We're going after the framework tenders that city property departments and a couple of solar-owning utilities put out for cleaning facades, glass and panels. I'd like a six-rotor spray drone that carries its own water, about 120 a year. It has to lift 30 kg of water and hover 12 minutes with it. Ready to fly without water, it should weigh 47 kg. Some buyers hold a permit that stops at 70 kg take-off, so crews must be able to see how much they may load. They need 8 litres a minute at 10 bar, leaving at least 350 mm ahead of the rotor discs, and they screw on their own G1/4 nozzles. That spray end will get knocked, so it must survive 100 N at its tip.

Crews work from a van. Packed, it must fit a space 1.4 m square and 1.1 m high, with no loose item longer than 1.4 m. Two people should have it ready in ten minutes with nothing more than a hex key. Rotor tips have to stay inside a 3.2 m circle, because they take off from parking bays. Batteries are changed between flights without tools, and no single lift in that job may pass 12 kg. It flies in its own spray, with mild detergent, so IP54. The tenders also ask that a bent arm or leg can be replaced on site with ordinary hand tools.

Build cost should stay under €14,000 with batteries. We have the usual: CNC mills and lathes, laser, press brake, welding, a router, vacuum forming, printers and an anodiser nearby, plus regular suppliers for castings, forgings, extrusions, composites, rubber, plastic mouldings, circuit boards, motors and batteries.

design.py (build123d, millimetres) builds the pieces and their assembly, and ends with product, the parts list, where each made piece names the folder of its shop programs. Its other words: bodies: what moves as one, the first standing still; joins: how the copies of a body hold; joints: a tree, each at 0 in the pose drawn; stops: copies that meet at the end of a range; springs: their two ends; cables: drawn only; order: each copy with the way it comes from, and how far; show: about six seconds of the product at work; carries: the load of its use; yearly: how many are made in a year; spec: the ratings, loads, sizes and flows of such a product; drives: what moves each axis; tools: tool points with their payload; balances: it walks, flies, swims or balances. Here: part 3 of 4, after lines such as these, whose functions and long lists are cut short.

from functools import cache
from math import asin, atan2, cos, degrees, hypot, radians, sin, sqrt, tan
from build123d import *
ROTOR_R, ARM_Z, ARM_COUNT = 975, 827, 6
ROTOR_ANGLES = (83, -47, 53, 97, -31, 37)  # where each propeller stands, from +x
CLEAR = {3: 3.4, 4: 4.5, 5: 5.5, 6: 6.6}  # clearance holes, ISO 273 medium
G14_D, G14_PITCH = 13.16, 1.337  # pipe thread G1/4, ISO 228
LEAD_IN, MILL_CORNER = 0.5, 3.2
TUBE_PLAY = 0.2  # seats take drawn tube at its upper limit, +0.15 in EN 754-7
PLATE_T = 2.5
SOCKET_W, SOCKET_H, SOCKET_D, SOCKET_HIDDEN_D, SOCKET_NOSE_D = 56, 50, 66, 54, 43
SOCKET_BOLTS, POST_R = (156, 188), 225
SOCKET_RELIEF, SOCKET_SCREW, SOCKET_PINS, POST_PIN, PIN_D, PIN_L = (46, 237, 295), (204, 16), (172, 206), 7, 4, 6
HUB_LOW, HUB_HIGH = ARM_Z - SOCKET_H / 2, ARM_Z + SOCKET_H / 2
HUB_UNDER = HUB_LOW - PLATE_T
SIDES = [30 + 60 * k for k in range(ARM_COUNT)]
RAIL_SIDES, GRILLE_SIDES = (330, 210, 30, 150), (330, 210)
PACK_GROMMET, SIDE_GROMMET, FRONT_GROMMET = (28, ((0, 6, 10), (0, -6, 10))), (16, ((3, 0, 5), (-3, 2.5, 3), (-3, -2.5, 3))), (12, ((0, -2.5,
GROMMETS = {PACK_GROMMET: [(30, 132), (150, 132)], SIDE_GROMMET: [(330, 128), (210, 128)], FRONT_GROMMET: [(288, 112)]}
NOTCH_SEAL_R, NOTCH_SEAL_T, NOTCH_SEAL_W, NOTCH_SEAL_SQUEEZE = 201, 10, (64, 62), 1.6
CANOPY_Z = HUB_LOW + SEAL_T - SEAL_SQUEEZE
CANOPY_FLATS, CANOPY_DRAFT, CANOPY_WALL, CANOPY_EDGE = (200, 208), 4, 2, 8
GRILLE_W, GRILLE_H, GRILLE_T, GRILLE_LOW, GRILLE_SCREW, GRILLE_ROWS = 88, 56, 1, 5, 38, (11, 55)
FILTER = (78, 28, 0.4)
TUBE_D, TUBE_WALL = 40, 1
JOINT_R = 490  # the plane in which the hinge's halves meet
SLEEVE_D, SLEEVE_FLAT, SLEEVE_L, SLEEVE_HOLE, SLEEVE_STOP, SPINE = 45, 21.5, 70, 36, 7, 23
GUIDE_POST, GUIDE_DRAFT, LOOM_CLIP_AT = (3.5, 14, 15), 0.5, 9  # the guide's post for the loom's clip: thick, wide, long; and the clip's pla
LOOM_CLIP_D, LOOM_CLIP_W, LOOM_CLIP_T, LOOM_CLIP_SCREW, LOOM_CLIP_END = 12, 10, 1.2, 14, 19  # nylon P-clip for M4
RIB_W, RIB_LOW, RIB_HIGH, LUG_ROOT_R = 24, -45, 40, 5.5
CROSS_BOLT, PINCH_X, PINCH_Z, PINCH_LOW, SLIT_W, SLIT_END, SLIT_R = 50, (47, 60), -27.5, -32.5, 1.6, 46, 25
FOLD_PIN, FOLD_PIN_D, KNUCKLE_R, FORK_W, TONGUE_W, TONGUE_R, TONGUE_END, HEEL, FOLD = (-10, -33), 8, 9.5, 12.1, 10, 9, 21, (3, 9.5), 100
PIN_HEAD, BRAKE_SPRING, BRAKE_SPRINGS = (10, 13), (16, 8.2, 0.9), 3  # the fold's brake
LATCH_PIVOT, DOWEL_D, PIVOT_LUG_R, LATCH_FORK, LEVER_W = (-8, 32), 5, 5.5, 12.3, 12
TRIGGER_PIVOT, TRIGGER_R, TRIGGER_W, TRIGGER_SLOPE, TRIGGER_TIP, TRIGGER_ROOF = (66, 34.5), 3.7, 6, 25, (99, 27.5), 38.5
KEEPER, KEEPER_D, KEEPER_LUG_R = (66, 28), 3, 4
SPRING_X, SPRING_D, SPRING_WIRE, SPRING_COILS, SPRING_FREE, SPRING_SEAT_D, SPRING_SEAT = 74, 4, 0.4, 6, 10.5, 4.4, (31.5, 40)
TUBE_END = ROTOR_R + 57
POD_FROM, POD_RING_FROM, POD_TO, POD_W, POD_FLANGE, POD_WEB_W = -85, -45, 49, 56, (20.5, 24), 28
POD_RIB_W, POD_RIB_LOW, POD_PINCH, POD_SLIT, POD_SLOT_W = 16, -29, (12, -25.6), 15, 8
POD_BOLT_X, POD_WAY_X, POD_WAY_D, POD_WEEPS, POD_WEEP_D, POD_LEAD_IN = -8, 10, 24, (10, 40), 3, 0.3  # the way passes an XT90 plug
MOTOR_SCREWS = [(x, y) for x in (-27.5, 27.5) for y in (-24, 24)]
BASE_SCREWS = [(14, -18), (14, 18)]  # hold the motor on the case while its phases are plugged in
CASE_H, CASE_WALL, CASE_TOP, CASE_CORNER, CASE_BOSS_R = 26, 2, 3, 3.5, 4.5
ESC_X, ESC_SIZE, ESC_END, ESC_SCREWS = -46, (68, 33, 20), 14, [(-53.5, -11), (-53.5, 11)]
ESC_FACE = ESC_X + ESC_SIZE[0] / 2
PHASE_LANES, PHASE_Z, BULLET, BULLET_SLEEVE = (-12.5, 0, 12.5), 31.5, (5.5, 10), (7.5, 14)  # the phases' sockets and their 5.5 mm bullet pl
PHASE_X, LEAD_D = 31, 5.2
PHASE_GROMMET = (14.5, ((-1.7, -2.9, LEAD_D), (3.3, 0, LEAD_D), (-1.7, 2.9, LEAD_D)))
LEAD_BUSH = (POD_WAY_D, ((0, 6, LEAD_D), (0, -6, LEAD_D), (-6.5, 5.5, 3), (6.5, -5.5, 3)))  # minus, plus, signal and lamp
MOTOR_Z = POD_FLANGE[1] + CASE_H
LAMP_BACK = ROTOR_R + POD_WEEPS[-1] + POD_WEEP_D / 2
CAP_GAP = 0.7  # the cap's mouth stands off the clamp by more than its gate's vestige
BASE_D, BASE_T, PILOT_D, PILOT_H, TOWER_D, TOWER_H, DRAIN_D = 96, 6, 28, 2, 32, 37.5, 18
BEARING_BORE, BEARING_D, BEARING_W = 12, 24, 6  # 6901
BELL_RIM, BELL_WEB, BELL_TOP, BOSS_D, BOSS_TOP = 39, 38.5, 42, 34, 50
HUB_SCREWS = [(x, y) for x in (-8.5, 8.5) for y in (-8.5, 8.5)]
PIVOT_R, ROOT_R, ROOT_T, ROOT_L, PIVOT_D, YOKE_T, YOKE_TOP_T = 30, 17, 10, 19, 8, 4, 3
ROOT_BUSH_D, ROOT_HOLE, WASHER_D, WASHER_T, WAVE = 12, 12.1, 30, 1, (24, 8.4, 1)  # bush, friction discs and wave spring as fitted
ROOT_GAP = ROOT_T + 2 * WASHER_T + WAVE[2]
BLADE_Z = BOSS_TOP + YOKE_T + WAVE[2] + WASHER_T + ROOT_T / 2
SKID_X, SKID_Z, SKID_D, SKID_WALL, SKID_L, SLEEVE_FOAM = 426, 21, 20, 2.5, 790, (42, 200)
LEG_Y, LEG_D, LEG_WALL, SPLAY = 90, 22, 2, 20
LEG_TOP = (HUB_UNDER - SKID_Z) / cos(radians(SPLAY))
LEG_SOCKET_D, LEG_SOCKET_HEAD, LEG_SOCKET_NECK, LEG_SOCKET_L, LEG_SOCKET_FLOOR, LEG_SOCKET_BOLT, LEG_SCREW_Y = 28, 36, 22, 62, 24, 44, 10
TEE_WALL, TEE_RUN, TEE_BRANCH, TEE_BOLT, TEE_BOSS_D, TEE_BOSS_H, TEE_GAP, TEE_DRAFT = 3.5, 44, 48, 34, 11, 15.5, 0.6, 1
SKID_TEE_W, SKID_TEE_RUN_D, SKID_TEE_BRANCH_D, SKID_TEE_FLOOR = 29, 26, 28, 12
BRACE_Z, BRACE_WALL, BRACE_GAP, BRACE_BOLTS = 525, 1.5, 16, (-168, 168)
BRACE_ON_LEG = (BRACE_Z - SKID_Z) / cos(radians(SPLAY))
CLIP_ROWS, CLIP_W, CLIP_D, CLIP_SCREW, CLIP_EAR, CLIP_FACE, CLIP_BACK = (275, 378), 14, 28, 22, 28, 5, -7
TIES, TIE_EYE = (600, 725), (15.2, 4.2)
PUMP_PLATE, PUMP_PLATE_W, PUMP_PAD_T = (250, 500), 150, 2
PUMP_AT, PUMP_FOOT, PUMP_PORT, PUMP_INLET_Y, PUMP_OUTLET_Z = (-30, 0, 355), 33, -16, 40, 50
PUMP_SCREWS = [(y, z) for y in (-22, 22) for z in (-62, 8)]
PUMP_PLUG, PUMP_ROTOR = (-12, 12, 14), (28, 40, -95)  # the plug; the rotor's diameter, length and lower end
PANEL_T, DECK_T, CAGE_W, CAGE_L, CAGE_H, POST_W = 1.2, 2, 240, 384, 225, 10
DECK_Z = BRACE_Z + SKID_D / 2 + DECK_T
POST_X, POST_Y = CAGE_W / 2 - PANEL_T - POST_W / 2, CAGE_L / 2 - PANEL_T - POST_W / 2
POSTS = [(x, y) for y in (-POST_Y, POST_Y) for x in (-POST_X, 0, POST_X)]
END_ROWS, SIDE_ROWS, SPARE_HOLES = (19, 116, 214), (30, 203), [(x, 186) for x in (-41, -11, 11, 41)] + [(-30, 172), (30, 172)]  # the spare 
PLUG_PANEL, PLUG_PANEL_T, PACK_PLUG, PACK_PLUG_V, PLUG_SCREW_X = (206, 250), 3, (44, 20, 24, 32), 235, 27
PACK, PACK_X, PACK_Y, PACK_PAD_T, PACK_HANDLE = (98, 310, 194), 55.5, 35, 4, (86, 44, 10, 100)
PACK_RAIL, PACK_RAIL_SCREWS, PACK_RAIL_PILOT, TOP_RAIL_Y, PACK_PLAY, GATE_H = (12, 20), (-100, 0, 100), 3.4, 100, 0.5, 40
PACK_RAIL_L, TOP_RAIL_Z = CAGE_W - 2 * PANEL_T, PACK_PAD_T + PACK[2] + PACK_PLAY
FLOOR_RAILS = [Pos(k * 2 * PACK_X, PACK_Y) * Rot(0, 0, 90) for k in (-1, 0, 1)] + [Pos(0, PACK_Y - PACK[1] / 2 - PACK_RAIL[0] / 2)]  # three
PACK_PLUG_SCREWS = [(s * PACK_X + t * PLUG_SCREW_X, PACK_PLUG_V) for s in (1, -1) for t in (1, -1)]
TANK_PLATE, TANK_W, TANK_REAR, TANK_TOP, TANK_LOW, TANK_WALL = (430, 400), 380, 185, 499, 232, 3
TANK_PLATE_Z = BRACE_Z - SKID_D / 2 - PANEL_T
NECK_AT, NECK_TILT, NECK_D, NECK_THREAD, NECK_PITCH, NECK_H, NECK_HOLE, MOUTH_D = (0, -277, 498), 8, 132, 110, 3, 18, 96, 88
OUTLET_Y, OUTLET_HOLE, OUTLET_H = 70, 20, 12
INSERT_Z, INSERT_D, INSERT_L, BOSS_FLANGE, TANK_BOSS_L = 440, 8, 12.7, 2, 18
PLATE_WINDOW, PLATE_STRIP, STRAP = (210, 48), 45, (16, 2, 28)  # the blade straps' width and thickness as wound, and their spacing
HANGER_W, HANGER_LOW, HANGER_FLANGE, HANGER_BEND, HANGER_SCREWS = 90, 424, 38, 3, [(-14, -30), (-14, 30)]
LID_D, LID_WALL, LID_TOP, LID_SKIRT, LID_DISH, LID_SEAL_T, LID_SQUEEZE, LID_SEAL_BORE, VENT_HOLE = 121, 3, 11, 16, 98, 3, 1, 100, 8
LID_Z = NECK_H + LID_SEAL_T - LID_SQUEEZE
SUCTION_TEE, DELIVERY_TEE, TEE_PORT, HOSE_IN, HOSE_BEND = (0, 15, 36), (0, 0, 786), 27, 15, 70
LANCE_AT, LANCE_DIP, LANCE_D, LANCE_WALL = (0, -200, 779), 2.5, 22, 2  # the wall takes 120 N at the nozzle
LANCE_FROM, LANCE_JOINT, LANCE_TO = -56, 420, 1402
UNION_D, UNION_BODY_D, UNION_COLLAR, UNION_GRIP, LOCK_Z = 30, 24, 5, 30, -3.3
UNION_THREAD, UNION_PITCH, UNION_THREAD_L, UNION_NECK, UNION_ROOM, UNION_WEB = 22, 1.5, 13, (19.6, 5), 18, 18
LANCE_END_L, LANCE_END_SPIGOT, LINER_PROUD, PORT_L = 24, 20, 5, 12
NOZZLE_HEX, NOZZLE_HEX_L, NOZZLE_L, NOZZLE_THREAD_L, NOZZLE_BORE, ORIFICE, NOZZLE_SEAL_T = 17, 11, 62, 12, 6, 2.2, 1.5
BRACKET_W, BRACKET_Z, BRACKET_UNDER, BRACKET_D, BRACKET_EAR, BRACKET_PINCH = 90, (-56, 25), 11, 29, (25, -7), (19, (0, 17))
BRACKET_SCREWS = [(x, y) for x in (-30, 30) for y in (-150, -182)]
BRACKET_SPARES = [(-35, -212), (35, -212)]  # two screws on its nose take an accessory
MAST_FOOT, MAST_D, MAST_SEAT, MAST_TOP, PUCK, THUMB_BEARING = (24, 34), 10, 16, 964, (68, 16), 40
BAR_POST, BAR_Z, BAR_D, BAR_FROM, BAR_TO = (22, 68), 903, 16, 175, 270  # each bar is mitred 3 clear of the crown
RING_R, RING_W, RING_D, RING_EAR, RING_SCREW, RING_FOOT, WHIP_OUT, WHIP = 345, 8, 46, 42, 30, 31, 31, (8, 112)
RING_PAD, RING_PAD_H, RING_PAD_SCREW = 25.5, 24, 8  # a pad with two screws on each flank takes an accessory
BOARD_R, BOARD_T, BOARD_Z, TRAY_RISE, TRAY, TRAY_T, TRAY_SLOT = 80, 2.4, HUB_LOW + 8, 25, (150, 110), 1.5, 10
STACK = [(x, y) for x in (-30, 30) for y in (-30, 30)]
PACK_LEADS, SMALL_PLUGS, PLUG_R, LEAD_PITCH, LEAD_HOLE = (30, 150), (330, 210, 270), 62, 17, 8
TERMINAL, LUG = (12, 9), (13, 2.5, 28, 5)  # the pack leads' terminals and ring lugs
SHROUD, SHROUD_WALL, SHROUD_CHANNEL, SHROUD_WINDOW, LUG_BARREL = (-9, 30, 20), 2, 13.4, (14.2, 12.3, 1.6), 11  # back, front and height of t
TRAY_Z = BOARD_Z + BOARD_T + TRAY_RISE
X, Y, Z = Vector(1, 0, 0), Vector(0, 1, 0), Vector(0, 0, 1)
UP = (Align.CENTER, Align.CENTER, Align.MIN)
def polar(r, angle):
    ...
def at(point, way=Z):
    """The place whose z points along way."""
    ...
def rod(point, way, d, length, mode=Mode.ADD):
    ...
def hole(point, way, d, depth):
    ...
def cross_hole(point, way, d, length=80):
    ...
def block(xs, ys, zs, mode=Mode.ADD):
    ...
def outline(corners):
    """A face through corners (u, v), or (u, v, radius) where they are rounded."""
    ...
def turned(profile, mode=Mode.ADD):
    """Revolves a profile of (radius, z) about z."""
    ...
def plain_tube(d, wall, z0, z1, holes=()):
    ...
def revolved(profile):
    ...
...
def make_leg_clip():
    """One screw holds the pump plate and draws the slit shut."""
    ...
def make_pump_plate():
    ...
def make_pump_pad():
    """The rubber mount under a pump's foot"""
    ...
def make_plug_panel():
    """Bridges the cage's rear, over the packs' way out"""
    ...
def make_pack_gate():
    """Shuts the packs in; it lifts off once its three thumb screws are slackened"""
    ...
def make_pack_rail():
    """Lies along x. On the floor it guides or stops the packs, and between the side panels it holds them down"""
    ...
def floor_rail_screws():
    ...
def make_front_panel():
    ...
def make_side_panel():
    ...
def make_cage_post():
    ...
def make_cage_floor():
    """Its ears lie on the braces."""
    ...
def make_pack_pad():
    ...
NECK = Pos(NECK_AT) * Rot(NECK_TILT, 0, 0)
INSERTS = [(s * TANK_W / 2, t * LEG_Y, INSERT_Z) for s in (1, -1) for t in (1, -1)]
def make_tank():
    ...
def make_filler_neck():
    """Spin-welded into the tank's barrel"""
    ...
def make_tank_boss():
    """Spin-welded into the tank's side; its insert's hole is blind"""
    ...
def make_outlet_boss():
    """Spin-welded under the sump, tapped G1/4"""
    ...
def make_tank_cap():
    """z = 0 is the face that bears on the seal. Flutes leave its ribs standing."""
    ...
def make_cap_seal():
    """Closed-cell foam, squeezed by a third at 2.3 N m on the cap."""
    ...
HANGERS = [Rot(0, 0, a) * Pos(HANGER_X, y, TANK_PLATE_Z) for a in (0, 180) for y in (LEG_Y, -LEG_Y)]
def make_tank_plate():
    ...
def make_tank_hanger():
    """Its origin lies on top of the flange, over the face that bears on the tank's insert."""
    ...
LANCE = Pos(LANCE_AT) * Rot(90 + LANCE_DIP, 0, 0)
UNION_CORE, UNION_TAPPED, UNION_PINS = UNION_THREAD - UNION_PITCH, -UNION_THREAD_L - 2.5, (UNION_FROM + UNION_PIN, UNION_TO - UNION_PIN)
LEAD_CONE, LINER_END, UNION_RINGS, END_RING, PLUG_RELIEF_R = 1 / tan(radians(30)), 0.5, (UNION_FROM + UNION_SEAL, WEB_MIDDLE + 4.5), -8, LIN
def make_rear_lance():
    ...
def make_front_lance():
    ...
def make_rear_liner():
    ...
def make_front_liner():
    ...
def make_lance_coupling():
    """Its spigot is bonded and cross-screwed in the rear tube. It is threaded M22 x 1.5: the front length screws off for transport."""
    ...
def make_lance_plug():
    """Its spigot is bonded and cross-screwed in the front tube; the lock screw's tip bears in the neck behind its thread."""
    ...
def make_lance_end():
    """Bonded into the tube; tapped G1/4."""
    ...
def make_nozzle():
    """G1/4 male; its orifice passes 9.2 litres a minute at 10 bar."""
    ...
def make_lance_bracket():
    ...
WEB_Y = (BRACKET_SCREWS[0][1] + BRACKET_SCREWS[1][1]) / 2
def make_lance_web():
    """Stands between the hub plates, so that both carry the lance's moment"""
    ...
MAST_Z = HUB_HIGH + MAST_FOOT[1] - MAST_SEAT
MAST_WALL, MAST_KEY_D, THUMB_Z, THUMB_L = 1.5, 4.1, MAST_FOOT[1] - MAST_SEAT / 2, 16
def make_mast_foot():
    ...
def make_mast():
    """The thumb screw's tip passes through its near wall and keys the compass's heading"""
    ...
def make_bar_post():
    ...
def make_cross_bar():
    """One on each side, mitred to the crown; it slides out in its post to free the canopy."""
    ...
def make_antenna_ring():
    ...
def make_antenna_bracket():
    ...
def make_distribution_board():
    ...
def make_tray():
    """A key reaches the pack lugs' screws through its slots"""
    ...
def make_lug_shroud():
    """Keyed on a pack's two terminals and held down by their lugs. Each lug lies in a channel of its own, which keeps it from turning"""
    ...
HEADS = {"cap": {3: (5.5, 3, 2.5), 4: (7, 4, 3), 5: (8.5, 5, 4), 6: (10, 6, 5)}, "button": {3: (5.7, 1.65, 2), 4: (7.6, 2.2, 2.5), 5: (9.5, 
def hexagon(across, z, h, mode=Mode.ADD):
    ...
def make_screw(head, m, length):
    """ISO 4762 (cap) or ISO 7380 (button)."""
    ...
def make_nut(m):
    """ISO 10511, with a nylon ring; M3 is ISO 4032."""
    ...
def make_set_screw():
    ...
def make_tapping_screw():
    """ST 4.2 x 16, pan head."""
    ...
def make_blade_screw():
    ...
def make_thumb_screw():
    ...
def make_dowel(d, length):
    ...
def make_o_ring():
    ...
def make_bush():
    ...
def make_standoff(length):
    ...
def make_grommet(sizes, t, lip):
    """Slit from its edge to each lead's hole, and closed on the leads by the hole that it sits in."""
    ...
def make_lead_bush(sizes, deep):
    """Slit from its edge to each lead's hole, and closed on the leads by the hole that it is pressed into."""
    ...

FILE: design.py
@cache
def make_loom_clip():
    """Drawn closed. Its screw stands on the origin, and the loom runs along y."""
    t, bend = LOOM_CLIP_T, 1 + LOOM_CLIP_T / 2
    r, upper, end = LOOM_CLIP_R - t / 2, LOOM_CLIP_LEGS - t / 2, LOOM_CLIP_END - LOOM_CLIP_SCREW
    fall = degrees(asin((LOOM_CLIP_R - upper - bend) / (r + bend)))
    heel = polar(r + bend, fall)[0] - LOOM_CLIP_SCREW
    with BuildPart() as p:
        with BuildLine(Plane.XZ) as path:
            Line((end, t / 2), (-LOOM_CLIP_SCREW, t / 2))
            CenterArc((-LOOM_CLIP_SCREW, LOOM_CLIP_R), r, -90, -270 - fall)
            CenterArc((heel, upper + bend), bend, 180 - fall, 90 + fall)
            Line((heel, upper), (end, upper))
        with BuildSketch(Plane((end, 0, t / 2), x_dir=Y, z_dir=-X)):
            Rectangle(LOOM_CLIP_W, t)
        sweep(path=path.line)
        cross_hole((0, 0, 0), Z, 4.4, 10)
        fillet(p.edges().filter_by(Axis.Z).group_by(Axis.X)[-1], 0.4 * LOOM_CLIP_W)
    return p.part


@cache
def make_phase_plug():
    """Its sleeve stands on z = 0, and its sprung pin points down."""
    (pin, deep), (d, l) = BULLET, BULLET_SLEEVE
    return revolved([(0, -deep), (pin / 2 - LEAD_IN, -deep), (pin / 2, LEAD_IN - deep), (pin / 2, 0), (d / 2, 0), (d / 2, l), (0, l)])


@cache
def make_skid_plug():
    r = SKID_D / 2 - SKID_WALL + 0.35
    return revolved([(0, 3), (SKID_D / 2, 3, 1.2), (SKID_D / 2, 0), (r, 0), (r, -9), (r - 0.85, -11), (r - 2.85, -11), (r - 2.85, 0), (0, 0)])


@cache
def make_tank_insert():
    return plain_tube(INSERT_D, (INSERT_D - 6) / 2, -INSERT_L, 0)


@cache
def make_pack_plug():
    """The socket's flange lies inside the panel, at z = 0; the pack's plug stands out along z."""
    w, h, inside, outside = PACK_PLUG
    with BuildPart() as p:
        with BuildSketch(Plane.XY.offset(-inside)):
            RectangleRounded(w, h, 3)
        extrude(amount=inside + outside)
        block((-PLUG_SCREW_X - 4, PLUG_SCREW_X + 4), (-h / 2 - 2, h / 2 + 2), (-6, 0))
        for s in (1, -1):
            hole((s * PLUG_SCREW_X, 0, 0), -Z, 3, 6)
    return p.part


@cache
def make_terminal():
    """Its spigot is soldered through the board."""
    side, high = TERMINAL
    with BuildPart() as p:
        Box(side, side, high, align=UP)
        rod((0, 0, 0), -Z, LEAD_HOLE - 0.1, BOARD_T + 1)
        hole((0, 0, high), -Z, 5, high)
    return p.part


@cache
def make_lug():
    """The lead is crimped in along -x."""
    w, t, reach, rise = LUG
    with BuildPart() as p:
        Cylinder(w / 2, t, align=UP)
        block((0, reach / 2), (-w / 2 + 2, w / 2 - 2), (0, t))
        rod((reach / 2 - 2, 0, rise), X, LUG_BARREL, reach / 2 + 2)
        hole((reach, 0, rise), -X, 7.5, reach / 2)
        cross_hole((0, 0, 0), Z, 5.3)
    return p.part


@cache
def make_cable_tie():
    """Round a leg and the two leads that lie on its +y side."""
    reach, eye = TIE_EYE
    lean = degrees(asin((LEG_D / 2 - eye) / reach))
    with BuildPart() as p:
        with BuildSketch():
            for g, mode in ((1, Mode.ADD), (0, Mode.SUBTRACT)):
                (x0, y0), (x1, y1) = polar(LEG_D / 2 + g, lean), polar(eye + g, lean)
                Circle(LEG_D / 2 + g, mode=mode)
                add(outline([(x0, y0), (x1, reach + y1), (-x1, reach + y1), (-x0, y0)]), mode=mode)
                with Locations((0, reach)):
                    Circle(eye + g, mode=mode)
        extrude(amount=3.6)
    return p.part


@cache
def make_module(l, w, h, ports=0):
    """A cased unit, with a row of sockets in each end."""
    with BuildPart() as p:
        with BuildSketch():
            RectangleRounded(l, w, 3)
        extrude(amount=h)
        if ports:
            with Locations((0, 0, h / 2)), GridLocations(l / (ports + 0.5), w, ports, 2):
                Box(l / (ports + 1.5), 8, 5, mode=Mode.SUBTRACT)
    return p.part


@cache
def make_speed_controller():
    """Hangs from its heat plate at z = 0: transistors, board, capacitors, and the end block in which its leads and the phases' three sockets are potted."""
    l, w, h = ESC_SIZE
    with BuildPart() as p:
        block((-l / 2, l / 2), (-w / 2, w / 2), (-3, 0))
        with Locations((0, 0, -4)), GridLocations(10, 20, 6, 2):
            Box(8, 9, 2)
        block((-l / 2, l / 2), (-w / 2, w / 2), (-7, -5))
        block((l / 2 - ESC_END, l / 2), (-w / 2, w / 2), (-h, -3))
        for y in PHASE_LANES:
            hole((l / 2, y, PHASE_Z - MOTOR_Z + CASE_TOP), -X, BULLET[0], BULLET[1] + 1)
        for y in (-11, 0, 11):
            rod((-l / 2, y, -11.9), X, 10, 20)
        for x, y in ESC_SCREWS:
            rod((x - ESC_X, y, -5), Z, 7, 2)
            cross_hole((x - ESC_X, y, 0), Z, CLEAR[3], 14)
    return p.part


@cache
def make_lamp():
    """Its back lies at the edge of the last weeps, so that no water stands on it in the folded arm."""
    r, back = (TUBE_D - TUBE_PLAY) / 2 - TUBE_WALL, LAMP_BACK - TUBE_END
    return revolved([(0, back), (r, back), (r, 0), (9, 0), (9, 5, 4), (0, 5)])


@cache
def make_plug(l, w, h):
    """A board socket with its keyed plug in it, facing +x."""
    with BuildPart() as p:
        extrude(Plane.YZ * outline([(-w / 2, 0), (w / 2, 0), (w / 2, h - 2), (w / 2 - 2, h), (-w / 2, h)]), l, dir=X)
    return p.part

@cache
def make_satellite_antenna():
    r, h = PUCK[0] / 2, PUCK[1]
    return revolved([(0, 0), (MAST_D / 2 + 0.05, 0), (MAST_D / 2 + 0.05, -12), (8, -12), (13, 0), (r, 3, 2), (r, h - 3, 5), (r - 12, h), (0, h)])


@cache
def make_whip():
    r, l = WHIP[0] / 2, WHIP[1]
    return revolved([(0, 9), (3, 9), (3, 0), (r + 1, 0), (r + 1, -14), (r, -18), (r - 1, -l, 2), (0, -l)])


@cache
def make_pack():
    """It is drawn out by the handle on its rear face."""
    w, reach, bar, z = PACK_HANDLE
    with BuildPart() as p:
        Box(*PACK, align=UP)
        fillet(p.edges(), 5)
        with BuildSketch(Plane.XY.offset(z)), Locations((0, PACK[1] / 2)):
            RectangleRounded(w, 2 * reach, 14)
            RectangleRounded(w - bar, 2 * (reach - bar), 8, mode=Mode.SUBTRACT)
        extrude(amount=bar, both=True)
    return p.part


@cache
def make_blade_strap():
    """Ties a folded propeller to its tube for transport; in flight it is wound round the tank plate's rear strip"""
    w, t, _ = STRAP
    with BuildPart() as p:
        with BuildSketch(Plane.YZ):
            RectangleRounded(PLATE_STRIP + 2 * t, PANEL_T + 2 * t, t)
            Rectangle(PLATE_STRIP, PANEL_T, mode=Mode.SUBTRACT)
        extrude(amount=w / 2, both=True)
    return p.part


@cache
def make_strainer():
    r = MOUTH_D / 2 - 0.5
    with BuildPart() as p:
        turned([(r - 1.5, 1.5), (r + 4, 1.5), (r + 4, 0), (r, 0), (r - 6, -70), (0, -70), (0, -68.5), (r - 7.5, -68.5)])
        with Locations((0, 0, -42)), PolarLocations(r - 4, 8):
            Box(12, 20, 40, mode=Mode.SUBTRACT)
    return p.part


@cache
def make_cap_vent():
    r = VENT_HOLE / 2
    return revolved([(1, -LID_WALL - 2), (r, -LID_WALL - 2), (r, 0), (6, 0), (6, 3, 2), (1, 3)])


@cache
def make_pump():
    """Motor below, crank case and head above. Water comes in along y and leaves along z; the leads plug in under the motor."""
    rotor_d, rotor_l, rotor_z = PUMP_ROTOR
    with BuildPart() as p:
        turned([(0, -122), (26, -122, 6), (26, -30), (0, -30)])
        with BuildSketch(Plane.XY.offset(-32)):
            RectangleRounded(56, 58, 10)
        extrude(amount=62)
        block((PUMP_FOOT - 9, PUMP_FOOT), (-28, 28), (-68, 14))
        rod((PUMP_PORT, 0, 12), Y, 22, PUMP_INLET_Y)
        rod((PUMP_PORT + 6, 0, 12), -Y, 32, 72)
        rod((PUMP_PORT, 0, 30), Z, 18, PUMP_OUTLET_Z - 30)
        rod((PUMP_PLUG[0], 0, -122), -Z, *PUMP_PLUG[1:])
        hole((0, 0, rotor_z - 4), Z, rotor_d + 2, rotor_l + 8)
        hole((0, 0, -122), Z, 8.05, 116)
        hole((0, 0, -28), Z, 30, 14)
        hole((PUMP_PORT + 8, 0, 6), Z, 32, 12)
        hole((PUMP_PORT, 0, 12), Y, 9, PUMP_INLET_Y)
        hole((PUMP_PORT, PUMP_INLET_Y, 12), -Y, G14_D, 10)
        hole((PUMP_PORT, 0, 12), Z, 8, PUMP_OUTLET_Z)
        hole((PUMP_PORT, 0, PUMP_OUTLET_Z), -Z, 10, HOSE_IN)
        for y, z in PUMP_SCREWS:
            hole((PUMP_FOOT, y, z), -X, 4, 9)
    return p.part


@cache
def make_pump_rotor():
    d, length, z = PUMP_ROTOR
    with BuildPart() as p:
        rod((0, 0, -121), Z, 8, 114.9)
        rod((0, 0, z), Z, d, length)
        rod((2, 0, -26), Z, 22, 10)
    return p.part


INLET_L = 56


@cache
def make_inlet_filter():
    return revolved([(4.5, -8), (G14_D / 2, -8), (G14_D / 2, 0), (13, 0), (13, 18), (10, 20), (10, 32), (14, 34), (14, INLET_L - 4), (10, INLET_L), (6, INLET_L), (6, INLET_L - HOSE_IN), (4.5, INLET_L - HOSE_IN)])


FITTING_L = 24


@cache
def make_outlet_fitting():
    with BuildPart() as p:
        hexagon(17, 0, 5.5)
        turned([(0, -7), (G14_D / 2, -7), (G14_D / 2, 0), (8.4, 0), (8.4, 21), (7, 21), (7, FITTING_L), (0, FITTING_L)])
        cross_hole((0, 0, 0), Z, 7.5)
        hole((0, 0, FITTING_L), -Z, 10, HOSE_IN)
    return p.part


@cache
def make_hose_tee(run):
    """Push-in: the run along x, a 10 mm branch along z."""
    with BuildPart() as p:
        for way, d in ((X, run), (-X, run), (Z, 10)):
            rod((0, 0, 0), way, d + 4 + (way == Z) * -0.5, TEE_PORT)
            rod(way * (TEE_PORT - HOSE_IN - 1), way, d + 8, HOSE_IN - 2)
        for way, d in ((X, run), (-X, run), (Z, 10)):
            hole((0, 0, 0), way, d - 2.5 - (way == Z) * 0.5, TEE_PORT)
            hole(way * TEE_PORT, -way, d, HOSE_IN)
    return p.part


METER_L = 62


@cache
def make_flow_meter():
    with BuildPart() as p:
        turned([(0, -8), (G14_D / 2, -8), (G14_D / 2, 0), (9, 0), (9, METER_L), (0, METER_L)])
        rod((0, 10, 24), -Y, 30, 26)
        cross_hole((0, 0, 0), Z, 8, 3 * METER_L)
        hole((0, 0, METER_L), -Z, 10, HOSE_IN)
    return p.part


def swept_hose(d, path):
    with BuildPart() as p:
        with BuildSketch(Plane(path @ 0, z_dir=path % 0)):
            Circle(d / 2)
            Circle(d / 2 - d // 4 / 2, mode=Mode.SUBTRACT)
        sweep(path=path)
    return p.part


def hose(d, start, out, between, end, into):
    """From deep in one push-in port to deep in the next; out and into are its directions there."""
    a, b = Vector(start) + out * 4, Vector(end) - into * 4
    return swept_hose(d, Wire([Edge.make_line(a - out * (HOSE_IN + 4), a), Edge.make_spline([a, *map(Vector, between), b], [out, into]), Edge.make_line(b, b + into * (HOSE_IN + 4))]))


LEG_PLANES = [Rot(0, 0, a) * Pos(SKID_X, 0, SKID_Z) * Rot(0, -SPLAY, 0) for a in (0, 180)]  # x outward, z up the legs
PUMPS = [side * Pos(PUMP_AT) for side in LEG_PLANES]
METER = LANCE * Pos(0, 0, LANCE_FROM - LANCE_END_L) * Rot(0, 180, 0)


def spot(place, *point):
    return (place * Pos(*point)).position


def heading(place, way):
    return spot(place, *way) - place.position


@cache
def make_drop_hose():
    return hose(10, (0, OUTLET_Y, TANK_LOW - OUTLET_H - FITTING_L), -Z, [], Vector(SUCTION_TEE) + Z * TEE_PORT, -Z)


@cache
def make_left_suction_hose():
    return hose(12, Vector(SUCTION_TEE) - X * TEE_PORT, -X, [(-115, -10, 66), (-205, -60, 128), (-280, -120, 215), (-292, -158, 296)], spot(PUMPS[1], PUMP_PORT, PUMP_INLET_Y + INLET_L, 12), Y)


@cache
def make_right_suction_hose():
    return hose(12, Vector(SUCTION_TEE) + X * TEE_PORT, X, [(110, 5, 62), (205, -5, 118), (282, 25, 172), (298, 120, 232), (280, 158, 302)], spot(PUMPS[0], PUMP_PORT, PUMP_INLET_Y + INLET_L, 12), -Y)


@cache
def make_delivery_hose():
    """The right one, in straights and bends of HOSE_BEND; the left one is the same, turned about the tee"""
    port, tee = PUMP_OUTLET_Z + PUMP_AT[2], Vector(DELIVERY_TEE)
    climb = [spot(LEG_PLANES[0], x, 0, s) for x, s in ((PUMP_AT[0] + PUMP_PORT, port - HOSE_IN), (PUMP_AT[0] + PUMP_PORT, port + 20), (-14, 500))]
    corner = (climb[-1].X - (tee.Z - climb[-1].Z) * tan(radians(SPLAY)), 0, tee.Z)
    return swept_hose(10, FilletPolyline(*climb, corner, tee + X * (TEE_PORT - HOSE_IN), radius=HOSE_BEND).wire())


@cache
def make_lance_hose():
    return hose(10, Vector(DELIVERY_TEE) - Y * TEE_PORT, -Y, [], spot(METER, 0, 0, METER_L), heading(METER, -Z))


# ---- Where the pieces stand

HERE = [Location()]
ARMS = [Rot(0, 0, 60 * k) * Pos(0, 0, ARM_Z) for k in range(ARM_COUNT)]  # x outward, z up
ALONG = Plane((0, 0, 0), x_dir=Y, z_dir=X).location  # lays a piece's z along an arm, its y up
JOINTS = [arm * Pos(JOINT_R, 0, 0) for arm in ARMS]
PODS = [arm * Pos(ROTOR_R, 0, 0) for arm in ARMS]
MOTORS = [pod * Pos(0, 0, MOTOR_Z) for pod in PODS]
ROTORS = [motor * Rot(0, 0, ROTOR_ANGLES[k] - 60 * k) for k, motor in enumerate(MOTORS)]
BLADES = [rotor * Rot(0, 0, a) * Pos(PIVOT_R, 0, BLADE_Z) for rotor in ROTORS for a in (0, 180)]
LEGS = [side * Pos(0, y, 0) for side in LEG_PLANES for y in (LEG_Y, -LEG_Y)]
CLIPS = [side * Pos(0, s * LEG_Y, v) * Rot(90 + 90 * s, 0, 0) for side in LEG_PLANES for s in (1, -1) for v in CLIP_ROWS]
SKID_TEES = [leg * Plane((0, 0, 0), x_dir=Y, z_dir=X).location for leg in LEGS]
BRACE_TEES = [leg * Plane((0, 0, BRACE_ON_LEG), x_dir=Z, z_dir=-Y).location for leg in LEGS]
SKID_ENDS = [side * Rot(90 * s, 0, 0) for side in LEG_PLANES for s in (1, -1)]
SIDE_FACE = Plane((0, 0, 0), x_dir=Y, z_dir=X).location
FRONT, REAR = [Rot(0, 0, a) * Plane((0, PANEL_T - CAGE_L / 2, DECK_Z), x_dir=X, z_dir=-Y).location for a in (0, 180)]
SIDE_PANELS = [Rot(0, 0, a) * Pos(CAGE_W / 2 - PANEL_T, 0, DECK_Z) * SIDE_FACE for a in (0, 180)]
CANOPY = Pos(0, 0, CANOPY_Z)
GRILLES = [CANOPY * skirt(a, 0, 0) for a in GRILLE_SIDES]
BAR_POSTS = [ARMS[k] * Pos(POST_R, 0, SOCKET_H / 2) for k in (0, 3)]
MAST_FOOT_AT = ARMS[5] * Pos(POST_R, 0, SOCKET_H / 2)
MAST_AT = MAST_FOOT_AT * Rot(0, 0, THUMB_BEARING)
THUMB_SEAT = THUMB_L - sqrt((MAST_D / 2 - MAST_WALL) ** 2 - 2**2)  # its tip bears inside the mast's far wall
RINGS = [ARMS[k] * Pos(RING_R, 0, 0) for k in (0, 3)]
BOARD_TOP = BOARD_Z + BOARD_T
SHROUDS = [Rot(0, 0, a) * Pos(PLUG_R, 0, BOARD_TOP) for a in PACK_LEADS]
TERMINALS = [shroud * Pos(0, s * LEAD_PITCH / 2) for shroud in SHROUDS for s in (1, -1)]
PACK_GROMMETS, SIDE_GROMMETS, FRONT_GROMMETS = [[Rot(0, 0, a) * Pos(r, 0, HUB_UNDER) for a, r in places] for places in GROMMETS.values()]
TOP_RAILS = [Pos(0, s * TOP_RAIL_Y, TOP_RAIL_Z) for s in (1, -1)]
UNION = LANCE * Pos(0, 0, LANCE_JOINT)
LANCE_ENDS = [LANCE * at((0, 0, LANCE_FROM), -Z), LANCE * Pos(0, 0, LANCE_TO)]
FITTED_BOLTS = (JOINT_R - CROSS_BOLT, JOINT_R + CROSS_BOLT, ROTOR_R + POD_BOLT_X)
XT90, XT30 = (42, 21, 11), (24, 10, 5.5)
CONTROLLER, POWER_MODULE, RECEIVER = (48, 74, 14, 5), (36, 56, 14, 3), (30, 46, 14, 2)
MODULE_X, MODULE_Y, MODULE_Z = 54, -14, TRAY_Z + TRAY_T
STOP_RECEIVER, STOP_AT = (24, 34, 12, 1), (-6, 24, MODULE_Z + CONTROLLER[2])  # lies across the flight controller
PORT_Z = MODULE_Z + CONTROLLER[2] / 2
HUB_TOP = BOSS_TOP + YOKE_T + ROOT_GAP
HINGE_SIDE = (-1, 1)
GUIDES = [Plane((s * SLEEVE_STOP, 0, 0), x_dir=-Y * s, z_dir=-X * s).location for s in HINGE_SIDE]
LOOM_CLIPS = [joint * GUIDES[0] * LOOM_CLIP_SEAT for joint in JOINTS]
LOOM_CLIP_GRIP = GUIDE_POST[0] - 2 * (LOOM_CLIP_AT - HEADS["button"][4][0] / 2) * tan(radians(GUIDE_DRAFT))  # the post's thickness under the head's rim
SKID_BOLTS = ((0, SKID_TEE_W / 2), (TEE_BOLT, SKID_TEE_BRANCH_D / 2))


def on_pin(point, y):
    """On a hinge's pin at (x, z), y from the middle: z points across the arm, and x up."""
    return Plane((point[0], y, point[1]), x_dir=Z, z_dir=Y).location


def on(frames, piece, *places):
    """A copy of piece at each place in each frame."""
    return [piece.moved(frame * place) for frame in frames for place in places or HERE]


if __name__ == "__main__":
    assembly = Compound(children=[
        *on(HERE, make_lower_plate(), Pos(0, 0, HUB_UNDER)),  # Lower hub plate
        *on(HERE, make_upper_plate(), Pos(0, 0, HUB_HIGH)),  # Upper hub plate
        *on(ARMS, make_arm_socket(), ALONG),  # Arm socket
        *on(ARMS, make_dowel(PIN_D, PIN_L), *(Pos(r, 0, -SOCKET_H / 2 - PLATE_T) for r in SOCKET_PINS)),  # Socket pin
        *on(HERE, make_screw("button", 4, 8), *(at((x, y, HUB_UNDER), -Z) for x, y in socket_screws())),  # Socket screw
        *on(ARMS, make_notch_seal(), Pos(NOTCH_SEAL_R, 0, 0) * ALONG),  # Notch seal
        *on(ARMS, make_screw("button", 6, 65), *(Pos(r, 0, SOCKET_H / 2 + PLATE_T) for r in SOCKET_BOLTS)),  # Socket bolt
        *on(ARMS, make_nut(6), *(at((r, 0, -SOCKET_H / 2 - PLATE_T), -Z) for r in SOCKET_BOLTS)),  # Socket nut
        *on(ARMS, make_screw("button", 5, 60), at((POST_R, 0, -SOCKET_H / 2), -Z)),  # Root bolt
        *on([ARMS[k] for k in (1, 2, 4)], make_nut(5), Pos(POST_R, 0, SOCKET_H / 2)),  # Root nut
        *on(PACK_GROMMETS, make_grommet(PACK_GROMMET, PLATE_T, 2)),  # Pack lead grommet
        *on(SIDE_GROMMETS, make_grommet(SIDE_GROMMET, PLATE_T, 2)),  # Side grommet
        *on(FRONT_GROMMETS, make_grommet(FRONT_GROMMET, PLATE_T, 2)),  # Front grommet
        *on([CANOPY], make_canopy()),  # Canopy
        *on([Rot(0, 0, a) for a in RAIL_SIDES], make_canopy_rail(), Pos(0, 0, HUB_LOW)),  # Canopy rail
        *on(HERE, make_screw("button", 4, 12), *(at((x, y, HUB_UNDER), -Z) for x, y in rail_screws())),  # Rail screw
        *on([Rot(0, 0, a) for a in SIDES], make_canopy_seal(), Pos(0, 0, HUB_LOW)),  # Canopy seal
        *on([CANOPY], make_screw("button", 4, 12), *(skirt(a, s * GRILLE_SCREW, GRILLE_ROWS[0], GRILLE_T * (a in GRILLE_SIDES)) for a in RAIL_SIDES for s in (1, -1))),  # Canopy screw
        *on(GRILLES, make_grille()),  # Grille
        *on(GRILLES, make_screw("button", 3, 8), *(Pos(s * GRILLE_SCREW, GRILLE_ROWS[1], GRILLE_T) for s in (1, -1))),  # Grille screw
        *on(GRILLES, make_nut(3), *(at((s * GRILLE_SCREW, GRILLE_ROWS[1], -CANOPY_WALL), -Z) for s in (1, -1))),  # Grille nut
        *on(GRILLES, make_module(*FILTER), Pos(0, sum(GRILLE_ROWS) / 2, -CANOPY_WALL - FILTER[2])),  # Vent filter

        *on(ARMS, make_inner_tube(), ALONG),  # Inner tube
        *on(ARMS, make_outer_tube(), ALONG),  # Outer tube
        *on(JOINTS, make_inner_hinge()),  # Inner hinge half
        *on(JOINTS, make_outer_hinge()),  # Outer hinge half
        *on(JOINTS, make_screw("cap", 4, 20), *(at((s * x, RIB_W / 2, PINCH_Z), Y) for s in HINGE_SIDE for x in PINCH_X)),  # Hinge pinch screw
        *on(ARMS, make_screw("button", 5, 50), *(at((r, -SLEEVE_FLAT, 0), -Y) for r in FITTED_BOLTS)),  # Cross bolt
        *on(ARMS, make_nut(5), *(at((r, SLEEVE_FLAT, 0), Y) for r in FITTED_BOLTS)),  # Cross nut
        *on(JOINTS, make_lead_guide(), *GUIDES),  # Lead guide
        *on(LOOM_CLIPS, make_loom_clip()),  # Loom clip
        *on(LOOM_CLIPS, make_screw("button", 4, 14), at((0, 0, -LOOM_CLIP_GRIP), -Z)),  # Loom clip screw
        *on(LOOM_CLIPS, make_nut(4), Pos(0, 0, LOOM_CLIP_LEGS)),  # Loom clip nut
        *on(JOINTS, make_fold_pin(), on_pin(FOLD_PIN, -TONGUE_W / 2 - 1)),  # Fold pin
        *on(JOINTS, ring(*BRAKE_SPRING), *(on_pin(FOLD_PIN, RIB_W / 2 + i * BRAKE_SPRING[2]) for i in range(BRAKE_SPRINGS))),  # Brake spring
        *on(JOINTS, make_nut(8), on_pin(FOLD_PIN, RIB_W / 2 + BRAKE_SPRINGS * BRAKE_SPRING[2])),  # Fold nut
        *on(JOINTS, make_bush(), *(at((FOLD_PIN[0], s * TONGUE_W / 2, FOLD_PIN[1]), Y * s) for s in (1, -1))),  # Fold bush
        *on(JOINTS, make_catch_pin(), on_pin(CATCH_AXIS, LATCH_FORK / 2)),  # Catch pin
        *on(JOINTS, make_nut(4), on_pin(CATCH_AXIS, RIB_W / 2)),  # Catch nut
        *on(JOINTS, make_dowel(DOWEL_D, RIB_W), on_pin(LATCH_PIVOT, -RIB_W / 2)),  # Lever pin
        *on(JOINTS, make_dowel(KEEPER_D, RIB_W), on_pin(KEEPER, -RIB_W / 2)),  # Keeper pin
        *on(JOINTS, make_dowel(KEEPER_D, LEVER_W), on_pin(TRIGGER_PIVOT, -LEVER_W / 2)),  # Trigger pin
        *on(JOINTS, make_latch_lever()),  # Latch lever
        *on(JOINTS, make_latch_trigger()),  # Latch trigger
        *on(JOINTS, make_latch_spring(), Pos(SPRING_X, 0, SPRING_SEAT[0])),  # Latch spring

        *on(PODS, make_pod_clamp()),  # Pod clamp
        *on(PODS, make_screw("cap", 3, 16), *(at((s * POD_PINCH[0], POD_RIB_W / 2, POD_PINCH[1]), Y) for s in (1, -1))),  # Pod pinch screw
        *on(PODS, make_controller_case(), Pos(0, 0, POD_FLANGE[1])),  # Controller case
        *on(PODS, make_lead_bush(LEAD_BUSH, 3.6), Pos(POD_WAY_X, 0, POD_FLANGE[1])),  # Lead bush
        *on(PODS, make_grommet(PHASE_GROMMET, CASE_TOP, 0.9), Pos(PHASE_X, 0, MOTOR_Z - CASE_TOP)),  # Phase grommet
        *on(PODS, make_speed_controller(), Pos(ESC_X, 0, MOTOR_Z - CASE_TOP)),  # Speed controller
        *on(PODS, make_phase_plug(), *(at((ESC_FACE, y, PHASE_Z), X) for y in PHASE_LANES)),  # Phase plug
        *on(PODS, make_screw("button", 3, 8), *(at((x, y, MOTOR_Z - CASE_TOP), -Z) for x, y in BASE_SCREWS)),  # Base screw
        *on(PODS, make_screw("button", 3, 10), *(at((x, y, MOTOR_Z - CASE_TOP - 7), -Z) for x, y in ESC_SCREWS)),  # Controller screw
        *on(PODS, make_screw("cap", 4, 35), *(at((x, y, POD_FLANGE[0]), -Z) for x, y in MOTOR_SCREWS)),  # Motor screw
        *on(PODS, make_end_cap(), Pos(POD_TO + CAP_GAP, 0, 0) * ALONG),  # End cap
        *on(ARMS, make_lamp(), Pos(TUBE_END, 0, 0) * ALONG),  # Position lamp
        *on(MOTORS, make_motor_base()),  # Motor base
        *on(MOTORS, make_stator()),  # Stator
        *on(MOTORS, ring(BEARING_D, 15.9, BEARING_W), Pos(0, 0, 0), Pos(0, 0, TOWER_H - BEARING_W)),  # Bearing outer ring
        *on(ROTORS, ring(15.8, BEARING_BORE, BEARING_W), Pos(0, 0, 0), Pos(0, 0, TOWER_H - BEARING_W)),  # Bearing inner ring
        *on(ROTORS, ring(18, BEARING_BORE + 0.1, BELL_WEB - TOWER_H), Pos(0, 0, TOWER_H)),  # Bearing shim
        *on(ROTORS, make_bearing_spacer(), Pos(0, 0, BEARING_W)),  # Bearing spacer
        *on(ROTORS, make_motor_shaft()),  # Motor shaft
        *on(ROTORS, ring(15, 5.3, 1), Pos(0, 0, -1)),  # Shaft washer
        *on(ROTORS, make_screw("button", 5, 12), at((0, 0, -1), -Z)),  # Shaft screw
        *on(ROTORS, make_bell()),  # Rotor bell
        *on(ROTORS, make_flux_ring()),  # Flux ring
        *on(ROTORS, make_magnets()),  # Rotor magnets
        *on(ROTORS, make_propeller_hub(), Pos(0, 0, BOSS_TOP)),  # Propeller hub
        *on(ROTORS, make_hub_cover(), Pos(0, 0, HUB_TOP)),  # Hub cover
        *on(ROTORS, make_screw("cap", 4, 30), *(Pos(x, y, HUB_TOP + YOKE_TOP_T) for x, y in HUB_SCREWS)),  # Propeller screw
        *on([b for k, b in enumerate(BLADES) if k // 2 % 2 == 0], make_left_blade()),  # Anticlockwise blade
        *on([b for k, b in enumerate(BLADES) if k // 2 % 2 == 1], make_right_blade()),  # Clockwise blade
        *on(BLADES, make_blade_insert()),  # Blade insert
        *on(BLADES, ring(WASHER_D, PIVOT_D + 0.2, WASHER_T), Pos(0, 0, -ROOT_T / 2 - WASHER_T), Pos(0, 0, ROOT_T / 2)),  # Blade washer
        *on(BLADES, ring(*WAVE), Pos(0, 0, BOSS_TOP + YOKE_T - BLADE_Z)),  # Blade wave washer
        *on(BLADES, ring(ROOT_BUSH_D, PIVOT_D + 0.05, ROOT_T), Pos(0, 0, -ROOT_T / 2)),  # Blade bush
        *on(BLADES, make_blade_screw(), Pos(0, 0, HUB_TOP + YOKE_TOP_T - BLADE_Z)),  # Blade screw
        *on(BLADES, ring(15, 5.3, 1), Pos(0, 0, BOSS_TOP - 1 - BLADE_Z)),  # Blade nut washer
        *on(BLADES, make_nut(5), at((0, 0, BOSS_TOP - 1 - BLADE_Z), -Z)),  # Blade nut

        *on(LEGS, make_leg()),  # Leg
        *on(LEGS, make_leg_socket(), Pos(0, 0, LEG_TOP)),  # Leg socket
        *on(HERE, make_screw("cap", 5, 12), *(Pos(x, y, HUB_LOW) for x, y in leg_screws())),  # Leg socket screw
        *on(LEGS, make_screw("button", 4, 35), at((0, -LEG_SOCKET_D / 2, LEG_TOP - LEG_SOCKET_BOLT), -Y)),  # Leg bolt
        *on(LEGS, make_nut(4), at((0, LEG_SOCKET_D / 2, LEG_TOP - LEG_SOCKET_BOLT), Y)),  # Leg nut
        *on(LEG_PLANES, make_skid(), Rot(90, 0, 0)),  # Skid
        *on(SKID_ENDS, make_skid_sleeve(), Pos(0, 0, SKID_L / 2 + 3 - SLEEVE_FOAM[1])),  # Skid sleeve
        *on(SKID_ENDS, make_skid_plug(), Pos(0, 0, SKID_L / 2)),  # Skid plug
        *on(SKID_TEES, make_skid_clamp()),  # Skid clamp
        *on(BRACE_TEES, make_bolt_side_clamp()),  # Bolt side clamp
        *on(BRACE_TEES, make_nut_side_clamp()),  # Nut side clamp
        *on(SKID_TEES, make_screw("button", 4, 38), *(Pos(0, y, z) for y, z in SKID_BOLTS)),  # Skid tee bolt
        *on(SKID_TEES, make_nut(4), *(at((0, y, -z), -Z) for y, z in SKID_BOLTS)),  # Skid tee nut
        *on(BRACE_TEES, make_screw("button", 4, 38), *(Pos(*polar(r, BRACE_TEE[2]), TEE_BOSS_H) for r in (0, TEE_BOLT))),  # Brace tee bolt
        *on(BRACE_TEES, make_nut(4), *(at((*polar(r, BRACE_TEE[2]), -TEE_BOSS_H), -Z) for r in (0, TEE_BOLT))),  # Brace tee nut
        *on(HERE, make_brace(), *(Pos(0, y, BRACE_Z) * ALONG for y in (LEG_Y, -LEG_Y))),  # Brace
        *on(HERE, make_screw("button", 5, 35), *(Pos(x, y, DECK_Z) for y in (LEG_Y, -LEG_Y) for x in BRACE_BOLTS)),  # Brace bolt
        *on(HERE, make_nut(5), *(at((x, y, TANK_PLATE_Z - DECK_T), -Z) for y in (LEG_Y, -LEG_Y) for x in BRACE_BOLTS)),  # Brace nut
        *on([LEGS[1], LEGS[2] * Rot(0, 0, 180)], make_cable_tie(), *(Pos(0, 0, s) for s in TIES)),  # Cable tie
        *on(CLIPS, make_leg_clip()),  # Leg clip
        *on(CLIPS, make_screw("button", 4, 14), at((CLIP_FACE + DECK_T, CLIP_SCREW, 0), X)),  # Clip screw
        *on(LEG_PLANES, make_pump_plate(), Pos(CLIP_FACE, 0, 0) * SIDE_FACE),  # Pump plate
        *on(PUMPS, make_pump_pad(), Pos(PUMP_FOOT, 0, 0) * SIDE_FACE),  # Pump pad
        *on(PUMPS, make_pump()),  # Pump
        *on(PUMPS, make_pump_rotor()),  # Pump rotor
        *on(PUMPS, make_screw("button", 4, 12), *(at((PUMP_FOOT + PUMP_PAD_T + DECK_T, y, z), X) for y, z in PUMP_SCREWS)),  # Pump screw
        *on(PUMPS, make_inlet_filter(), at((PUMP_PORT, PUMP_INLET_Y, 12), Y)),  # Inlet filter

        *on(HERE, make_cage_floor(), Pos(0, 0, DECK_Z - DECK_T)),  # Cage floor
        *on(HERE, make_cage_post(), *(Pos(x, y, DECK_Z) for x, y in POSTS)),  # Cage post
        *on(HERE, make_screw("button", 4, 10), *(at((x, y, DECK_Z - DECK_T), -Z) for x, y in POSTS)),  # Post screw
        *on([FRONT], make_front_panel()),  # Front panel

        *on([REAR], make_plug_panel()),  # Plug panel
        *on([REAR], make_screw("button", 4, 10), *(Pos(x, END_ROWS[-1], PLUG_PANEL_T) for x in (-POST_X, 0, POST_X))),  # Plug panel screw
        *on([REAR], make_pack_plug(), *(Pos(s * PACK_X, PACK_PLUG_V) for s in (1, -1))),  # Pack plug
        *on([REAR], make_screw("button", 3, 8), *(Pos(x, v, PLUG_PANEL_T) for x, v in PACK_PLUG_SCREWS)),  # Pack plug screw
        *on(SIDE_PANELS, make_side_panel()),  # Side panel
        *on([FRONT], make_screw("button", 4, 8), *(Pos(x, v, PANEL_T) for x in (-POST_X, 0, POST_X) for v in END_ROWS)),  # Front panel screw
        *on(SIDE_PANELS, make_screw("button", 4, 8), *(Pos(s * POST_Y, v, PANEL_T) for s in (1, -1) for v in SIDE_ROWS)),  # Side panel screw
        *on([Pos(0, 0, DECK_Z)], make_pack_rail(), *FLOOR_RAILS, *TOP_RAILS),  # Pack rail
        *on(HERE, make_tapping_screw(), *(at((x, y, DECK_Z - DECK_T), -Z) for x, y in floor_rail_screws())),  # Floor rail screw
        *on(SIDE_PANELS, make_tapping_screw(), *(Pos(s * TOP_RAIL_Y, TOP_RAIL_Z + PACK_RAIL[1] / 2, PANEL_T) for s in (1, -1))),  # Top rail screw
        *on(HERE, make_pack_pad(), *(Pos(s * PACK_X, PACK_Y, DECK_Z) for s in (1, -1))),  # Pack pad
        *on(HERE, make_pack(), *(Pos(s * PACK_X, PACK_Y, DECK_Z + PACK_PAD_T) for s in (1, -1))),  # Battery pack
        *on([REAR], make_pack_gate()),  # Pack gate
        *on([REAR], make_thumb_screw(), *(Pos(x, END_ROWS[0], PLUG_PANEL_T) for x in (-POST_X, 0, POST_X))),  # Gate screw

        *on(HERE, make_tank_plate(), Pos(0, 0, TANK_PLATE_Z)),  # Tank plate
        *on([Pos(0, (TANK_PLATE[1] - PLATE_STRIP) / 2, TANK_PLATE_Z + PANEL_T / 2)], make_blade_strap(), *GridLocations(STRAP[2], 0, ARM_COUNT, 1)),  # Blade strap
        *on(HANGERS, make_tank_hanger()),  # Tank hanger
        *on(HANGERS, make_screw("button", 4, 10), *(Pos(x, y, PANEL_T) for x, y in HANGER_SCREWS)),  # Hanger screw
        *on(HANGERS, make_nut(4), *(at((x, y, -DECK_T), -Z) for x, y in HANGER_SCREWS)),  # Hanger nut
        *on(HERE, make_tank()),  # Tank
        *on([at(p, X * p[0]) for p in INSERTS], make_tank_boss()),  # Tank boss
        *on([at(p, X * p[0]) for p in INSERTS], make_tank_insert(), Pos(0, 0, BOSS_FLANGE)),  # Tank insert
        *on([at(p, X * p[0]) for p in INSERTS], make_screw("button", 6, 12), Pos(0, 0, BOSS_FLANGE + DECK_T)),  # Tank screw
        *on(HERE, make_outlet_boss(), Pos(0, OUTLET_Y, TANK_LOW)),  # Outlet boss
        *on(HERE, make_outlet_fitting(), at((0, OUTLET_Y, TANK_LOW - OUTLET_H), -Z)),  # Outlet fitting
        *on([NECK], make_filler_neck()),  # Filler neck
        *on([NECK], make_strainer(), Pos(0, 0, NECK_H)),  # Strainer
        *on([NECK], make_tank_cap(), Pos(0, 0, LID_Z)),  # Tank cap
        *on([NECK], make_cap_seal(), Pos(0, 0, LID_Z - LID_SEAL_T)),  # Cap seal
        *on([NECK], make_cap_vent(), Pos(0, 0, LID_Z + LID_WALL)),  # Cap vent
        *on(HERE, make_hose_tee(12), Pos(SUCTION_TEE)),  # Suction tee
        *on(HERE, make_hose_tee(10), Pos(DELIVERY_TEE) * Rot(90, 0, 0)),  # Delivery tee
        *on(HERE, make_drop_hose()),  # Drop hose
        *on(HERE, make_right_suction_hose()),  # Right suction hose
        *on(HERE, make_left_suction_hose()),  # Left suction hose
        *on([Rot(0, 0, 0), Rot(0, 0, 180)], make_delivery_hose()),  # Delivery hose
        *on(HERE, make_lance_hose()),  # Lance hose
        *on([METER], make_flow_meter()),  # Flow meter

        *on([LANCE], make_lance_bracket()),  # Lance bracket
        *on(HERE, make_lance_web(), *(Pos(x, WEB_Y, HUB_LOW) for x, _ in BRACKET_SCREWS[::2])),  # Lance web
        *on(HERE, make_screw("cap", 4, 65), *(Pos(x, y, HUB_HIGH + PLATE_T) for x, y in BRACKET_SCREWS)),  # Bracket screw
        *on(HERE, make_screw("button", 4, 8), *(Pos(x, y, HUB_UNDER) for x, y in BRACKET_SPARES)),  # Bracket spare screw
        *on([LANCE], make_screw("cap", 4, 16), *(at((BRACKET_PINCH[0], BRACKET_EAR[1], z), -Y) for z in BRACKET_PINCH[1])),  # Bracket pinch screw
        *on([LANCE], make_rear_lance()),  # Rear lance tube
        *on([LANCE], make_front_lance()),  # Front lance tube
        *on([UNION], make_lance_coupling()),  # Lance coupling
        *on([UNION], make_lance_plug()),  # Lance plug
        *on([UNION], make_screw("cap", 3, 6), at((-UNION_NECK[0] / 2 - 6, 0, LOCK_Z), -X)),  # Lance lock screw
        *on([UNION], make_screw("button", 3, 6), *(at((0, s * LANCE_D / 2, z), Y * s) for z in UNION_PINS for s in (1, -1))),  # Lance cross screw
        *on(LANCE_ENDS, make_lance_end()),  # Lance end
        *on([LANCE], make_rear_liner()),  # Rear liner
        *on([LANCE], make_front_liner()),  # Front liner
        *on([*(end * Pos(0, 0, END_RING) for end in LANCE_ENDS), *(UNION * Pos(0, 0, z) for z in UNION_RINGS)], make_o_ring()),  # Liner O-ring
        *on([LANCE], ring(18, G14_D + 0.1, NOZZLE_SEAL_T), Pos(0, 0, LANCE_TO + LANCE_END_L)),  # Nozzle seal
        *on([LANCE], make_nozzle(), Pos(0, 0, LANCE_TO + LANCE_END_L + NOZZLE_SEAL_T)),  # Nozzle

        *on([MAST_FOOT_AT], make_mast_foot()),  # Mast foot
        *on([MAST_AT], make_mast(), Pos(0, 0, MAST_Z - HUB_HIGH)),  # Mast
        *on([MAST_AT], make_thumb_screw(), at((THUMB_SEAT, 0, THUMB_Z), X)),  # Mast screw
        *on([MAST_FOOT_AT], make_satellite_antenna(), Pos(0, 0, MAST_TOP - HUB_HIGH)),  # Satellite antenna
        *on(BAR_POSTS, make_bar_post()),  # Bar post
        *on([*BAR_POSTS, MAST_FOOT_AT], make_dowel(PIN_D, PIN_L), Pos(POST_PIN, 0, -PIN_L / 2)),  # Post pin
        *on(BAR_POSTS, make_set_screw(), Pos(0, 0, BAR_Z - HUB_HIGH + BAR_D / 2 + 8)),  # Bar set screw
        *on([ARMS[0], ARMS[3]], make_cross_bar(), Pos(0, 0, BAR_Z - ARM_Z) * ALONG),  # Cross bar
        *on(RINGS, make_antenna_ring(), ALONG),  # Antenna ring
        *on(RINGS, make_screw("cap", 3, 12), at((0, 6, RING_SCREW), Y)),  # Ring screw
        *on(RINGS, make_screw("button", 3, 6), *(at((0, s * RING_PAD, t * RING_PAD_SCREW), Y * s) for s in (1, -1) for t in (1, -1))),  # Ring pad screw
        *on(RINGS, make_antenna_bracket(), Pos(0, 0, -RING_FOOT - DECK_T)),  # Antenna bracket
        *on(RINGS, make_screw("button", 3, 8), at((0, 0, -RING_FOOT - DECK_T), -Z)),  # Antenna bracket screw
        *on(RINGS, make_whip(), Pos(WHIP_OUT, 0, -RING_FOOT - DECK_T)),  # Whip antenna
        *on(RINGS, make_nut(6), Pos(WHIP_OUT, 0, -RING_FOOT)),  # Whip nut

        *on(HERE, make_distribution_board(), Pos(0, 0, BOARD_Z)),  # Distribution board
        *on([Pos(x, y, 0) for x, y in STACK], ring(6, 3.2, BOARD_Z - HUB_LOW), Pos(0, 0, HUB_LOW)),  # Board spacer
        *on([Pos(x, y, 0) for x, y in STACK], make_screw("button", 3, 20), at((0, 0, HUB_UNDER), -Z)),  # Board screw
        *on([Pos(x, y, 0) for x, y in STACK], make_standoff(TRAY_RISE), Pos(0, 0, BOARD_TOP)),  # Tray standoff
        *on([Pos(x, y, 0) for x, y in STACK], make_screw("button", 3, 8), Pos(0, 0, MODULE_Z)),  # Tray screw
        *on([Rot(0, 0, 60 * k) for k in range(ARM_COUNT)], make_plug(*XT90), Pos(PLUG_R, 0, BOARD_TOP)),  # Arm plug
        *on([Rot(0, 0, a) for a in SMALL_PLUGS], make_plug(*XT30), Pos(PLUG_R + 4, 0, BOARD_TOP)),  # Small plug
        *on(TERMINALS, make_terminal()),  # Lead terminal
        *on(SHROUDS, make_lug_shroud()),  # Lug shroud
        *on(TERMINALS, make_lug(), Pos(0, 0, TERMINAL[1])),  # Lead lug
        *on(TERMINALS, make_screw("button", 5, 10), Pos(0, 0, TERMINAL[1] + LUG[1])),  # Lug screw
        *on(HERE, make_tray(), Pos(0, 0, TRAY_Z)),  # Tray
        *on(HERE, make_module(*CONTROLLER), Pos(0, 0, MODULE_Z)),  # Flight controller
        *on(HERE, make_module(*POWER_MODULE), Pos(MODULE_X, MODULE_Y, MODULE_Z)),  # Power module
        *on(HERE, make_module(*RECEIVER), Pos(-MODULE_X, MODULE_Y, MODULE_Z)),  # Radio receiver
        *on(HERE, make_module(*STOP_RECEIVER), Pos(STOP_AT) * Rot(0, 0, 90)),  # Stop receiver
    ])


# ---- The product

AL, AL_HARD, AL_SHEET, STAINLESS = "aluminium 6061-T6", "aluminium 7075-T6", "aluminium 5052-H32", "stainless steel 303"
BLACK, CARBON, BRIGHT, YELLOW = "#19191b anodised", "#1f2022 anodised", "aluminium", "#dcb13c anodised"
PACK_GRAMS, EMPTY_GRAMS, PAYLOAD_KG, PEAK_THRUST, PUMP_BAR = 10000, 27000, 30, 220, 10
MOTOR = "frameless outrunner motor 9620, 36N42P, 100 KV, 51.8 V 2400 W, 4500 W for a minute"
PUMP = "brushless motor 51.8 V 150 W with driver and diaphragm pump head, 4.6 l/min at 10 bar, check valves, bypass at 12 bar, sealed keyed plug"


def thread(male, d, pitch, start, end):
    return {"male": male, "d": d, "pitch": pitch, "from": list(start), "to": list(end)}


def unit(name, finish, grams, material, **more):
    return {"bought": name, "finish": finish, "grams": grams, "material": material, **more}


def tubing(size, grams, pressed=False):
    kind, material = ("nylon pressure hose, 19 bar,", "PA6") if pressed else ("clear polyurethane suction hose", "TPU")
    return unit(f"{kind} {size} x {size - size // 4}", "black plastic" if pressed else "#c4c8cc plastic", grams, material, flexible=True, tube=size)
